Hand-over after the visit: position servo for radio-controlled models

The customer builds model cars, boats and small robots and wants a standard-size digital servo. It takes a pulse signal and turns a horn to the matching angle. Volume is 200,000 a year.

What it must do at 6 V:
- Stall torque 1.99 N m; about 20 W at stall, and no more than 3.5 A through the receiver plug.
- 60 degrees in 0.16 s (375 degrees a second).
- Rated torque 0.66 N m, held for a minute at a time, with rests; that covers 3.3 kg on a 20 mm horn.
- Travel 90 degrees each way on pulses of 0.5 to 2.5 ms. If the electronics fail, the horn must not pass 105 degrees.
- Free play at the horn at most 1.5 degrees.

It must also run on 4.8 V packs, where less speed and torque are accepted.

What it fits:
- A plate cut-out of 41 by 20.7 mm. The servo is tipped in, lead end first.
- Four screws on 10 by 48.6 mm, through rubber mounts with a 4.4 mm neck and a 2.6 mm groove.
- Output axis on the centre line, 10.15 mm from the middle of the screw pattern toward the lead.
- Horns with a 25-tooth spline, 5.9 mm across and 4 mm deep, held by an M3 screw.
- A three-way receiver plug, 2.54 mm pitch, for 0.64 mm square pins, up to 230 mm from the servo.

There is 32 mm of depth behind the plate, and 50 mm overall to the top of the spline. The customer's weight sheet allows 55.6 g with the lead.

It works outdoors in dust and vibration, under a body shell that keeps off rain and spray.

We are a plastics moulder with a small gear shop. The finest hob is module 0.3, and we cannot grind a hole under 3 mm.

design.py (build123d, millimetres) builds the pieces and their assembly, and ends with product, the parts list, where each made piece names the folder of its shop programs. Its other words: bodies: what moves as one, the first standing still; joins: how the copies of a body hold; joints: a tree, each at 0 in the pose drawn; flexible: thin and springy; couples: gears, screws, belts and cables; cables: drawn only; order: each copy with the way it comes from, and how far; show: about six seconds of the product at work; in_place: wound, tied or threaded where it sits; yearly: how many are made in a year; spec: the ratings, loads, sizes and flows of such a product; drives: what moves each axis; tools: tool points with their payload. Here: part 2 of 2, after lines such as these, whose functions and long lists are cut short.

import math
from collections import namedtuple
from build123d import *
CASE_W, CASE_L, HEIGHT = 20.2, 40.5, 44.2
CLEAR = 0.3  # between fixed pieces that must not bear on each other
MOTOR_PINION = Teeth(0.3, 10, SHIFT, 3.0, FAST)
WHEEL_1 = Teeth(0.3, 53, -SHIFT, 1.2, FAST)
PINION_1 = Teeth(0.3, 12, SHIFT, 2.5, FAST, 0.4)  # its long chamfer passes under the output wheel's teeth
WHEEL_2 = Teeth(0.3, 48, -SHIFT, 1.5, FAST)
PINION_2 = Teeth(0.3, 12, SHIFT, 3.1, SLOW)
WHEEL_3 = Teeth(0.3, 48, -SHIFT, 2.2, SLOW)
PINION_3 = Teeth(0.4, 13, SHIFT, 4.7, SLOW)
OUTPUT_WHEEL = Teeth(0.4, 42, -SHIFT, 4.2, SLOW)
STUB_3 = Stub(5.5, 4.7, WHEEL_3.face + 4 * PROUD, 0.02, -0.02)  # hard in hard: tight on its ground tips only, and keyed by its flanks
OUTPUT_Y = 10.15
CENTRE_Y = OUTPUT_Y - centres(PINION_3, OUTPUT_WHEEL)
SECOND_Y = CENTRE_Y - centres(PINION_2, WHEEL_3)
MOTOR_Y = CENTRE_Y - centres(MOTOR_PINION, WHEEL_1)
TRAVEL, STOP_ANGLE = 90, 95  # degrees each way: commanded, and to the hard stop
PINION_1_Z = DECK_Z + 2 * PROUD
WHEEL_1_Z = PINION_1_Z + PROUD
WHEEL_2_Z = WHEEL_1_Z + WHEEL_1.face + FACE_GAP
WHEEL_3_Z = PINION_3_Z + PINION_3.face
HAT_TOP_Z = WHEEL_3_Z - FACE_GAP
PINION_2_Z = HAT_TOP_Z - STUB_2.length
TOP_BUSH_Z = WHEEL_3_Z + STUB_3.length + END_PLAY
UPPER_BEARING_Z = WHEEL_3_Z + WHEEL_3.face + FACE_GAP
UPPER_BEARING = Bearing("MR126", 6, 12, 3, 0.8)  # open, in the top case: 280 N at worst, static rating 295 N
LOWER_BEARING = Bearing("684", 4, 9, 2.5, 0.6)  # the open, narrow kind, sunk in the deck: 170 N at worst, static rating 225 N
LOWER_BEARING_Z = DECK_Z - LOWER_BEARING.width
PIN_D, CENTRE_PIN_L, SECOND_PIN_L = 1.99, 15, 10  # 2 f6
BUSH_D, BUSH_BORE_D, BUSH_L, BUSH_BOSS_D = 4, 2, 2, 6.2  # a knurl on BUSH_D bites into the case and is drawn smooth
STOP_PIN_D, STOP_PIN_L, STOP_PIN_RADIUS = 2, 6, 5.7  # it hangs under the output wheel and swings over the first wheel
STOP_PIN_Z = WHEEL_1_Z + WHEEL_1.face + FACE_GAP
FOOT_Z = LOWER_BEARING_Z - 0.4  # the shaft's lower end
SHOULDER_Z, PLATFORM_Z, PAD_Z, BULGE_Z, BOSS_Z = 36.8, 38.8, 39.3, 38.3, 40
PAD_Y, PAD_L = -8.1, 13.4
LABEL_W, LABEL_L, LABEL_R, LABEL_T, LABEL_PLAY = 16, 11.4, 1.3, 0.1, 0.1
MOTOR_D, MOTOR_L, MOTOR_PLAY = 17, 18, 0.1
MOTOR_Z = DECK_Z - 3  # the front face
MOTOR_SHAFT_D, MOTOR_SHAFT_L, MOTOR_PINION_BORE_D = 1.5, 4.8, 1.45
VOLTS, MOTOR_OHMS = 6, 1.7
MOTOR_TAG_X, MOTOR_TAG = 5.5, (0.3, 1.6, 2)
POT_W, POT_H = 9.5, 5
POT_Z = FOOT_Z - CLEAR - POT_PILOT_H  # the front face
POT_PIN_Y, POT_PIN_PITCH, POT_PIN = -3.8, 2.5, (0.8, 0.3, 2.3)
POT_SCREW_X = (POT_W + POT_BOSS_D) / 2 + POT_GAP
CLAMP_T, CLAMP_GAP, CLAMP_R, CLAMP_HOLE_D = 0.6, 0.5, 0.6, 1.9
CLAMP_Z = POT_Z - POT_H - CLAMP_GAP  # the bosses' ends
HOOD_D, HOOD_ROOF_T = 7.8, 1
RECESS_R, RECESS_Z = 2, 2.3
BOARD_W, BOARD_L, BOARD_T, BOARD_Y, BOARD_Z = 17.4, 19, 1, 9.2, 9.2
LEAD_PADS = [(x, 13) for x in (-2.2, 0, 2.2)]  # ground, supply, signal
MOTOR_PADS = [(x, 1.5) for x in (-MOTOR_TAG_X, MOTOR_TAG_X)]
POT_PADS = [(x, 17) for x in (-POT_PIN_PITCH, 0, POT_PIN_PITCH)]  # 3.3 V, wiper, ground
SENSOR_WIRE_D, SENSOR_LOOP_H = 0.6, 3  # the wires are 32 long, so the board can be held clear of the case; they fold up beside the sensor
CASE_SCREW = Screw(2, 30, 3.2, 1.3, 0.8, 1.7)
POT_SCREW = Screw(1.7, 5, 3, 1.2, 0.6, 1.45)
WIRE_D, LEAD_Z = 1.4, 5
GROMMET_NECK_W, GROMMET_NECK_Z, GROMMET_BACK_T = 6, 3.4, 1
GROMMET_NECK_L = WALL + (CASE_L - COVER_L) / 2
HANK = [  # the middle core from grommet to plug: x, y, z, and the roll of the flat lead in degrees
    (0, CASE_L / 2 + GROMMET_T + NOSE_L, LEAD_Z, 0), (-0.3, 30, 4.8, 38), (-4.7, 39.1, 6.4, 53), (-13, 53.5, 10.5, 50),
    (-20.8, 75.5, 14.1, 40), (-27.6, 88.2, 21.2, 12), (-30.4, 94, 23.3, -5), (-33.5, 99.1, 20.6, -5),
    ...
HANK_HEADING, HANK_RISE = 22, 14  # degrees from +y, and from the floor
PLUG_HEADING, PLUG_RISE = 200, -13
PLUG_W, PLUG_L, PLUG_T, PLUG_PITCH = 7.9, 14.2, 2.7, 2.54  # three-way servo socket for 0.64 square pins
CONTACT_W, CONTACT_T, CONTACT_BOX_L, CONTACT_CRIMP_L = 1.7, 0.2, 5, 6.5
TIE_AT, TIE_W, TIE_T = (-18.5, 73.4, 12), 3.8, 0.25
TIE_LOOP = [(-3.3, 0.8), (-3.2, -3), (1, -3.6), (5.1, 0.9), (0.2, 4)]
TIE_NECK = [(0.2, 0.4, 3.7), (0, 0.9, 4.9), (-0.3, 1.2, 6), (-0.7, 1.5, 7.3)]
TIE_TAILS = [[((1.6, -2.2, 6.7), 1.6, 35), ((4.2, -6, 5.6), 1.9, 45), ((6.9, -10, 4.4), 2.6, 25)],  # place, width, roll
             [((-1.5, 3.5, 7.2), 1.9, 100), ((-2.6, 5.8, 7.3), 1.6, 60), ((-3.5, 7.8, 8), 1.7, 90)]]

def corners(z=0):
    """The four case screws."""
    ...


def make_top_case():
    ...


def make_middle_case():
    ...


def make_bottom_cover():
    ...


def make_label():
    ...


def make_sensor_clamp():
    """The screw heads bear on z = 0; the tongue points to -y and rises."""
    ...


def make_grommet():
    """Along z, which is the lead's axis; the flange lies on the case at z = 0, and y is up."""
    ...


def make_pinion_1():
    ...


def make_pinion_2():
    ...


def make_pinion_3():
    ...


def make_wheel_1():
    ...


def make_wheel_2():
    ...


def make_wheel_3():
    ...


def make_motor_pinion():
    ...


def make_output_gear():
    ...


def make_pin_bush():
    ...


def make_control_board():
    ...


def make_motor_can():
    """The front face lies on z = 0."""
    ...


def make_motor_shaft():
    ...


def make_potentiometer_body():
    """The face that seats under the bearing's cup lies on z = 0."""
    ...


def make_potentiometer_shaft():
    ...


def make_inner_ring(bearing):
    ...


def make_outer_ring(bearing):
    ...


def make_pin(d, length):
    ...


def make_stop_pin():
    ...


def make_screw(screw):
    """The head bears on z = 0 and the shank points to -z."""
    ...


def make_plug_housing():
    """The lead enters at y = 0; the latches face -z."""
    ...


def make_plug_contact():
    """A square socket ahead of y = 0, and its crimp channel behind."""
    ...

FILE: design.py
def make_twist_tie():
    """Round the hank, which runs along y: a loop, a twisted neck and two tails."""
    with BuildPart() as tie:
        with BuildSketch(Plane.XZ) as loop:
            Polygon(*TIE_LOOP, align=None)
            fillet(loop.vertices(), WIRE_D / 2)
            offset(amount=TIE_T)
            offset(amount=-TIE_T, mode=Mode.SUBTRACT)
        extrude(amount=TIE_W / 2, both=True)
        with BuildSketch(Plane.YZ):  # the foil gathers toward the neck
            Polygon((-TIE_W / 2, -TIE_W * 2), (TIE_W / 2, -TIE_W * 2), (TIE_W / 2, 0), (TIE_W / 4, TIE_W * 1.2), (0, TIE_W * 1.2), (-TIE_W / 2, 0), align=None)
        extrude(amount=2 * TIE_W, both=True, mode=Mode.INTERSECT)
        for turn, at in enumerate(TIE_NECK):
            with BuildSketch(Plane(at)):
                Rectangle(TIE_W / 2.5, TIE_W / 5, rotation=55 * turn)
        loft()
        knot = Vector(TIE_NECK[-1]) - Vector(0, 0, TIE_T * 2)
        for tail in TIE_TAILS:
            way = Vector(tail[-1][0]) - knot
            for at, width, roll in [(knot, TIE_W / 6, tail[0][2]), *tail]:
                with BuildSketch(Plane(at, x_dir=way.cross(Vector(0, 0, 1)), z_dir=way)):
                    Rectangle(width, TIE_T, rotation=roll)
            loft()
    return tie.part


# ---------------------------------------------------------------- places

def meshed(turn, gear, mate, bearing):
    """The turn at which mate's teeth fall between those of gear; bearing is the way from gear to mate, in degrees."""
    phase = (bearing - turn) * gear.count / 360
    return (bearing + 180 - (0.5 - phase) * 360 / mate.count) % (360 / mate.count)


TURN_3 = meshed(0, OUTPUT_WHEEL, PINION_3, -90)
TURN_2 = meshed(TURN_3, WHEEL_3, PINION_2, -90)
TURN_1 = meshed(TURN_2, WHEEL_2, PINION_1, 90)
TURN_MOTOR = meshed(TURN_1, WHEEL_1, MOTOR_PINION, -90)


def place(y, z, turn=0, flipped=False, x=0):
    return Pos(x, y, z) * Rot(Z=turn) * Rot(X=180 * flipped)


def heading(angle, rise):
    """A direction so many degrees to the left of +y, and up from the floor."""
    return Vector(0, 1, 0).rotate(Axis.X, rise).rotate(Axis.Z, angle)


PLUG_WAY = heading(PLUG_HEADING, PLUG_RISE)


def hank_frames(steps=3):
    """Place, way and across of the flat lead at short steps from grommet to plug."""
    points = [Vector(row[:3]) for row in HANK]
    run = [0]
    for a, b in zip(points, points[1:]):
        run.append(run[-1] + (b - a).length)
    path, frames = Edge.make_spline(points, [Vector(0, 1, 0), PLUG_WAY], parameters=run, scale=False), []
    for k in range((len(HANK) - 1) * steps + 1):
        row = min(k // steps, len(HANK) - 2)
        part = k / steps - row
        at = run[row] + part * (run[row + 1] - run[row])
        point, way = (Vector(v.Coord()) for v in (path.geom_adaptor().Value(at), path.geom_adaptor().DN(at, 1)))
        roll = HANK[row][3] + part * (HANK[row + 1][3] - HANK[row][3])
        across, way = heading(HANK_HEADING * min(at / run[1], 1) - 90, roll), way.normalized()
        frames.append((point, way, (across - way * across.dot(way)).normalized()))
    return frames


LEAD_FRAMES = hank_frames()
PLUG_PLACE = Plane(LEAD_FRAMES[-1][0], x_dir=LEAD_FRAMES[-1][2], z_dir=LEAD_FRAMES[-1][2].cross(PLUG_WAY)).location
CONTACT_Y = PLUG_L - 1 - CONTACT_BOX_L


def on_case(point, way):
    return ["case", list(Vector(point)), list(Vector(way))]


def lead_core(k):
    """Core k of the lead, from its pad under the board through grommet and hank to its contact."""
    x, y = LEAD_PADS[k]
    side, inner_y = k - 1, CASE_L / 2 - GROMMET_NECK_L - GROMMET_BACK_T
    bend_r = BOARD_Z - LEAD_Z
    inside = [on_case((x, y, BOARD_Z), (0, 0, -1)),
              on_case(((x + side * WIRE_D) / 2, y + bend_r * (1 - math.sqrt(0.5)), LEAD_Z + bend_r * (1 - math.sqrt(0.5))), (-0.2 * side, 1, -1)),
              on_case((side * WIRE_D, inner_y, LEAD_Z), (0, 1, 0))]
    hank = [on_case(point + across * side * WIRE_D, way) for point, way, across in LEAD_FRAMES[:-2]]
    plug = [on_case((PLUG_PLACE * Pos(side * PLUG_PITCH, y, 0)).position, PLUG_WAY) for y in (0, CONTACT_Y - CONTACT_CRIMP_L / 2)]
    return inside + hank + plug


def motor_wire(k):
    x, y = MOTOR_PADS[k]
    z = MOTOR_Z - MOTOR_L - 0.7 * MOTOR_TAG[2]
    return [on_case((x, y, BOARD_Z), (0, 0, -1)), on_case((x, y, z + 4), (0, 0, -1)), on_case((x, y - 4, z), (0, -1, 0)), on_case((x, MOTOR_Y + MOTOR_TAG[1] / 2, z), (0, -1, 0))]


def sensor_wire(k):
    """From its pad over the board's parts, up in a loop between motor pocket and sensor, and onto the side of its pin."""
    x, pad_y = POT_PADS[k]
    r, board_z = 3 * SENSOR_WIRE_D, BOARD_Z + BOARD_T
    pin_y, pin_z = OUTPUT_Y + POT_PIN_Y - POT_PIN[1] / 2, POT_Z - POT_H - 0.6 * POT_PIN[2]
    run_z, loop_z = board_z + r + SENSOR_WIRE_D, pin_z + SENSOR_LOOP_H
    way = [(pad_y, board_z, 0, 1), (pad_y - run_z + board_z, run_z, -1, 0), (pin_y - 2 * r, run_z, -1, 0), (pin_y - 3 * r, run_z + r, 0, 1),
           (pin_y - 3 * r, loop_z, 0, 1), (pin_y - 2 * r, loop_z + r, 1, 0), (pin_y - r, loop_z, 0, -1), (pin_y - r, pin_z + r, 0, -1), (pin_y, pin_z, 1, 0)]
    return [on_case((x, y, z), (0, dy, dz)) for y, z, dy, dz in way]


if __name__ == "__main__":
    bush, case_screw, pot_screw, contact = make_pin_bush(), make_screw(CASE_SCREW), make_screw(POT_SCREW), make_plug_contact()
    assembly = Compound(children=[
        Location() * make_middle_case(),  # Middle case-1
        Location() * make_top_case(),  # Top case-1
        Location() * make_bottom_cover(),  # Bottom cover-1
        *[place(y, z, flipped=True, x=x) * case_screw for x, y, z in corners(RECESS_Z)],  # Case screw
        place(PAD_Y, PAD_Z - LABEL_T) * make_label(),  # Label-1
        place(CENTRE_Y, PINION_1_Z - BUSH_L) * bush,  # Pin bush-1
        place(CENTRE_Y, TOP_BUSH_Z + BUSH_L, flipped=True) * bush,  # Pin bush-2
        place(SECOND_Y, TOP_BUSH_Z + BUSH_L, flipped=True) * bush,  # Pin bush-3
        place(SECOND_Y, PINION_2_Z - BUSH_L) * bush,  # Pin bush-4
        place(CENTRE_Y, PINION_1_Z - BUSH_L) * make_pin(PIN_D, CENTRE_PIN_L),  # Centre pin-1
        place(SECOND_Y, PINION_2_Z - BUSH_L) * make_pin(PIN_D, SECOND_PIN_L),  # Second pin-1
        place(MOTOR_Y, MOTOR_Z) * make_motor_can(),  # Motor-1
        place(MOTOR_Y, MOTOR_Z) * make_motor_shaft(),  # Motor shaft-1
        place(MOTOR_Y, MOTOR_Z + MOTOR_SHAFT_L - MOTOR_PINION.face, TURN_MOTOR) * make_motor_pinion(),  # Motor pinion-1
        place(CENTRE_Y, WHEEL_1_Z, TURN_1) * make_wheel_1(),  # First wheel-1
        place(CENTRE_Y, PINION_1_Z, TURN_1) * make_pinion_1(),  # First pinion-1
        place(SECOND_Y, WHEEL_2_Z, TURN_2) * make_wheel_2(),  # Second wheel-1
        place(SECOND_Y, PINION_2_Z, TURN_2) * make_pinion_2(),  # Second pinion-1
        place(CENTRE_Y, WHEEL_3_Z + WHEEL_3.face, TURN_3, flipped=True) * make_wheel_3(),  # Third wheel-1
        place(CENTRE_Y, WHEEL_3_Z + STUB_3.length, TURN_3, flipped=True) * make_pinion_3(),  # Third pinion-1
        place(OUTPUT_Y, FOOT_Z) * make_output_gear(),  # Output gear-1
        place(OUTPUT_Y - STOP_PIN_RADIUS, STOP_PIN_Z) * make_stop_pin(),  # Stop pin-1
        place(OUTPUT_Y, UPPER_BEARING_Z) * make_inner_ring(UPPER_BEARING),  # Upper bearing inner ring-1
        place(OUTPUT_Y, UPPER_BEARING_Z) * make_outer_ring(UPPER_BEARING),  # Upper bearing outer ring-1
        place(OUTPUT_Y, LOWER_BEARING_Z) * make_inner_ring(LOWER_BEARING),  # Lower bearing inner ring-1
        place(OUTPUT_Y, LOWER_BEARING_Z) * make_outer_ring(LOWER_BEARING),  # Lower bearing outer ring-1
        place(OUTPUT_Y, POT_Z) * make_potentiometer_body(),  # Potentiometer-1
        place(OUTPUT_Y, POT_Z) * make_potentiometer_shaft(),  # Potentiometer shaft-1
        place(OUTPUT_Y, CLAMP_Z - CLAMP_T) * make_sensor_clamp(),  # Sensor clamp-1
        *[place(OUTPUT_Y, CLAMP_Z - CLAMP_T, flipped=True, x=x) * pot_screw for x in (-POT_SCREW_X, POT_SCREW_X)],  # Sensor screw
        place(0, BOARD_Z) * make_control_board(),  # Control board-1
        Plane((0, CASE_L / 2, LEAD_Z), x_dir=(-1, 0, 0), z_dir=(0, 1, 0)).location * make_grommet(),  # Grommet-1
        PLUG_PLACE * make_plug_housing(),  # Plug housing-1
        *[PLUG_PLACE * Pos(side * PLUG_PITCH, CONTACT_Y, 0) * contact for side in (-1, 0, 1)],  # Plug contact
        Pos(TIE_AT) * Rot(Z=HANK_HEADING) * Rot(X=HANK_RISE) * make_twist_tie(),  # Twist tie-1
    ])

MOTOR = "brushed DC motor 17 x 18, iron core, 6 V, 17400 rpm, stall 10.4 mN m at 3.5 A, knurled 1.5 mm shaft"
POTENTIOMETER = "servo potentiometer 9.5 mm, 5k linear, 220 degrees, flatted shaft"
PLUG = "servo lead plug, JR type, 3 way, 2.54 mm pitch, 3.5 A"
CASE_PLASTIC = {"material": "PA6-GF30", "finish": "#1b1c26 plastic"}
BRASS = {"material": "brass C360", "finish": "brass"}
GEAR_STEEL = {"material": "alloy steel 42CrMo4", "finish": "blackened steel"}
CASE_SCREWS = [f"Case screw-{k}" for k in range(1, 5)]


def bought_screw(screw):
    return {"bought": f"thread-forming screw for plastics {screw.d} x {screw.length}, pan head, cross recess PH0", "material": "steel", "finish": "zinc steel",
            "threads": [{"male": True, "d": screw.d, "pitch": -screw.pitch, "from": [0, 0, 0], "to": [0, 0, -screw.length]}]}


def bought_pin(length):
    return {"bought": f"hardened and ground steel pin {PIN_D:.0f} f6 x {length}", "material": "hardened steel, 60 HRC", "finish": "ground steel"}


def bought_ring(bearing, grams):
    return {"bought": f"ball bearing {bearing.number}, open, {bearing.bore} x {bearing.d} x {bearing.width}", "material": "bearing steel 100Cr6", "finish": "steel", "grams": grams}


def hinge(name, y, z):
    return {"name": name, "type": "hinge", "on": "case", "moves": name, "at": [0, y, z], "axis": [0, 0, 1]}


def stage(follows, drive, wheel, pinion, between):
    return {"follows": follows, "drive": drive, "ratio": -wheel.count / pinion.count, "between": between}


product = {
    "name": "Standard-size digital servo, 20 kg-cm, metal gears",
    "yearly": 200000,
    "pieces": {
        "Top case": {"folder": "top_case", **CASE_PLASTIC},
        "Middle case": {"folder": "middle_case", **CASE_PLASTIC},
        "Bottom cover": {"folder": "bottom_cover", **CASE_PLASTIC},
        "Label": {"folder": "label", "material": "PET", "finish": "#55679b plastic"},
        "Grommet": {"folder": "grommet", "material": "rubber NBR", "finish": "black rubber"},
        "Output gear": {"folder": "output_gear", "material": "case-hardening steel 16MnCr5", "finish": "nickel steel"},
        "First wheel": {"folder": "first_wheel", **BRASS},
        "Second wheel": {"folder": "second_wheel", **BRASS},
        "Third wheel": {"folder": "third_wheel", **GEAR_STEEL},
        "First pinion": {"folder": "first_pinion", **BRASS},
        "Second pinion": {"folder": "second_pinion", **GEAR_STEEL},
        "Third pinion": {"folder": "third_pinion", **GEAR_STEEL},
        "Motor pinion": {"folder": "motor_pinion", **BRASS},
        "Pin bush": {"folder": "pin_bush", **BRASS},
        "Sensor clamp": {"folder": "sensor_clamp", "material": "stainless spring steel 301", "finish": "stainless steel", "flexible": True},
        "Control board": {"folder": "control_board", "material": "FR4", "finish": "green plastic"},
        "Motor": {"bought": MOTOR, "material": "steel", "finish": "zinc steel", "grams": 18},  # with its rotor's mass
        "Motor shaft": {"bought": MOTOR, "material": "steel", "finish": "steel", "grams": 0.3},
        "Potentiometer": {"bought": POTENTIOMETER, "material": "PBT-GF30", "finish": "dark grey plastic", "grams": 1.2},
        "Potentiometer shaft": {"bought": POTENTIOMETER, "material": "acetal (POM)", "finish": "black plastic", "grams": 0.1},
        "Upper bearing inner ring": bought_ring(UPPER_BEARING, 0.4),
        "Upper bearing outer ring": bought_ring(UPPER_BEARING, 0.85),
        "Lower bearing inner ring": bought_ring(LOWER_BEARING, 0.2),
        "Lower bearing outer ring": bought_ring(LOWER_BEARING, 0.45),
        "Centre pin": bought_pin(CENTRE_PIN_L),
        "Second pin": bought_pin(SECOND_PIN_L),
        "Stop pin": {"bought": f"knurled dowel pin {STOP_PIN_D} x {STOP_PIN_L}, hardened steel", "material": "hardened steel, 50 HRC", "finish": "steel"},
        "Case screw": bought_screw(CASE_SCREW),
        "Sensor screw": bought_screw(POT_SCREW),
        "Plug housing": {"bought": PLUG, "material": "PA6", "finish": "#2b2c31 plastic", "grams": 0.2},
        "Plug contact": {"bought": PLUG, "material": "phosphor bronze", "finish": "gold", "grams": 0.08},
        "Twist tie": {"bought": "twist tie, gold foil on soft wire, 4 mm", "material": "PET", "finish": "gold", "grams": 0.1},
    },
    "bodies": {
        "case": ["Middle case-1"],
        "output": ["Output gear-1", "Stop pin-1", "Upper bearing inner ring-1", "Lower bearing inner ring-1", "Potentiometer shaft-1"],
        "third gear": ["Third wheel-1", "Third pinion-1"],
        "second gear": ["Second wheel-1", "Second pinion-1"],
        "first gear": ["First wheel-1", "First pinion-1"],
        "rotor": ["Motor shaft-1", "Motor pinion-1"],
    },
    "joins": [
        ["Pin bush-1", "Middle case-1", "press"], ["Pin bush-2", "Top case-1", "press"], ["Pin bush-3", "Top case-1", "press"],
        ["Pin bush-4", "Middle case-1", "press"], ["Motor-1", "Middle case-1", "glue"], ["Label-1", "Top case-1", "glue"],
        ["Motor pinion-1", "Motor shaft-1", "press"], ["First pinion-1", "First wheel-1", "press"],
        ["Second pinion-1", "Second wheel-1", "press"], ["Third pinion-1", "Third wheel-1", "press"],
        ["Stop pin-1", "Output gear-1", "press"], ["Upper bearing outer ring-1", "Top case-1", "press"],
        ["Lower bearing outer ring-1", "Middle case-1", "press"],
    ],
    "joints": [  # teeth and pins run in 0.3 g of plastic-safe lithium grease with PTFE, NLGI 1, which is not drawn
        {**hinge("output", OUTPUT_Y, UPPER_BEARING_Z), "range": [-TRAVEL, TRAVEL]},  # the controller's range; the stop pin meets the case at STOP_ANGLE
        hinge("third gear", CENTRE_Y, WHEEL_3_Z),
        hinge("second gear", SECOND_Y, HAT_TOP_Z),
        hinge("first gear", CENTRE_Y, WHEEL_1_Z),
        hinge("rotor", MOTOR_Y, MOTOR_Z),
    ],
    "couples": [
        stage("third gear", "output", OUTPUT_WHEEL, PINION_3, ["Third pinion-1", "Output gear-1"]),
        stage("second gear", "third gear", WHEEL_3, PINION_2, ["Second pinion-1", "Third wheel-1"]),
        stage("first gear", "second gear", WHEEL_2, PINION_1, ["First pinion-1", "Second wheel-1"]),
        stage("rotor", "first gear", WHEEL_1, MOTOR_PINION, ["Motor pinion-1", "First wheel-1"]),
    ],
    # At 6 V on the plug the motor runs 17100 rpm with the gears' drag, which over 274 is 60 degrees in 0.16 s.
    # It stalls at 3.35 A with 9.8 mN m, which x 274 is 1.99 N m at an efficiency of 0.74; freshly greased, the train has 0.83.
    # The rated torque is for intermittent duty, as on all such servos: it puts 2 W into the motor, and the shut case sheds 1 W for good.
    # The controller measures the current, keeps count of that heat, and folds the drive back before the winding passes 100 C
    "drives": [{"joint": "output", "by": ["Motor-1", "Motor shaft-1"], "rated": 0.66, "peak": 1.99, "speed": 375, "brake": False}],
    "tools": [{"on": "Output gear-1", "at": [0, OUTPUT_Y, HEIGHT], "payload_kg": 3.3}],  # it hangs on a 20 mm horn, which is not drawn
    # Rails:         4.8 to 6 V, 3.35 A at stall, from the receiver through the plug (3.5 A) and the red and brown cores (22 AWG);
    #                the servo has no fuse and no stop button: the host cuts this rail
    #                3.3 V, 5 mA, from the regulator U2 on the board, for the controller U1 and the potentiometer
    # Command:       pulses of 0.5 to 2.5 ms on the orange core, through R5 to an input of U1
    # Motor:         H-bridge Q1 to Q4 (over 10 A each), which drives, brakes and coasts, on the black and red wires (24 AWG);
    #                U1 reads the current at the shunt R7 and holds it to 3.5 A when the motor reverses
    # Potentiometer: across 3.3 V on the thin red and black wires (30 AWG), its wiper on the white one to the analogue input of U1
    "cables": [
        *[{"d": WIRE_D, "finish": f"{colour} plastic", "through": lead_core(k)} for k, colour in enumerate(("#4a2630", "#b5121f", "#e8952a"))],
        *[{"d": 1.1, "finish": f"{colour} plastic", "through": motor_wire(k)} for k, colour in enumerate(("black", "red"))],
        *[{"d": SENSOR_WIRE_D, "finish": f"{colour} plastic", "through": sensor_wire(k)} for k, colour in enumerate(("red", "white", "black"))],
    ],
    "order": [
        {"put": ["Middle case-1"]},
        {"put": ["Pin bush-1", "Pin bush-4"], "from": [0, 0, 1], "travel": 10},
        {"put": ["Lower bearing inner ring-1", "Lower bearing outer ring-1"], "from": [0, 0, 1], "travel": 10},
        # The sensor is wired to the board beforehand; the board hangs beside the case while the clamp is screwed on
        {"put": ["Potentiometer-1", "Potentiometer shaft-1"], "from": [0, 0, -1], "travel": 20},
        {"put": ["Sensor clamp-1"], "from": [0, 0, -1], "travel": 12},
        {"put": ["Sensor screw-1", "Sensor screw-2"], "from": [0, 0, -1], "travel": 20},
        {"group": "motor", "steps": [{"put": ["Motor-1", "Motor shaft-1"]}, {"put": ["Motor pinion-1"], "from": [0, 0, 1], "travel": 5}]},
        {"put": ["@motor"], "from": [0, 0, -1], "travel": 25},
        # Board, grommet and plug come as one, the lead threaded through the grommet and soldered beforehand
        {"put": ["Control board-1"], "from": [0, 0, -1], "travel": 10},
        {"put": ["Grommet-1"], "from": [0, 0, -1], "travel": 5},
        {"put": ["Plug housing-1", "Plug contact-1", "Plug contact-2", "Plug contact-3"], "from": [0, 0, 1], "travel": 40},
        {"group": "first gear", "steps": [{"put": ["First wheel-1"]}, {"put": ["First pinion-1"], "from": [0, 0, 1], "travel": 5}]},
        # It is lowered onto the open deck, slid under the hood with 0.5 to spare above and at the sides, and held there for its pin
        {"put": ["@first gear"], "path": [[0, 0, CLEAR], [0, HOOD_D / 2, 0], [0, 0, 10]]},
        {"put": ["Centre pin-1", "Second pin-1"], "from": [0, 0, 1], "travel": 15},
        {"group": "second gear", "steps": [{"put": ["Second wheel-1"]}, {"put": ["Second pinion-1"], "from": [0, 0, 1], "travel": 5}]},
        {"put": ["@second gear"], "from": [0, 0, 1], "travel": 15},
        {"group": "output gear", "steps": [{"put": ["Output gear-1"]}, {"put": ["Stop pin-1"], "from": [0, 0, 1], "travel": 18}]},
        {"put": ["@output gear"], "from": [0, 0, 1], "travel": 15},
        {"group": "third gear", "steps": [{"put": ["Third wheel-1"]}, {"put": ["Third pinion-1"], "from": [0, 0, -1], "travel": 5}]},
        {"put": ["@third gear"], "from": [0, 0, 1], "travel": 16},
        {"group": "top", "steps": [
            {"put": ["Top case-1"]},
            {"put": ["Pin bush-2", "Pin bush-3"], "from": [0, 0, -1], "travel": 12},
            {"put": ["Upper bearing inner ring-1", "Upper bearing outer ring-1"], "from": [0, 0, -1], "travel": 14}]},
        {"put": ["@top"], "from": [0, 0, 1], "travel": 20},
        {"put": ["Bottom cover-1"], "from": [0, 0, -1], "travel": 12},
        {"put": CASE_SCREWS, "from": [0, 0, -1], "travel": 35},
        {"put": ["Label-1"], "from": [0, 0, 1], "travel": 6},
        {"put": ["Twist tie-1"], "in_place": "tied"},
    ],
    "show": [
        {"move": {"output": TRAVEL}, "seconds": 1.2},
        {"move": {"output": -TRAVEL}, "seconds": 2.2},
        {"move": {"output": TRAVEL / 3}, "seconds": 1.6},
        {"move": {"output": 0}, "seconds": 1},
    ],
    "spec": {"grams": 55.6, "volts": VOLTS, "watts": 20, "mates": [["Output gear-1", "M3"]],
             "loads": [{"joint": "output", "newton_metres": 1.99}]},
}
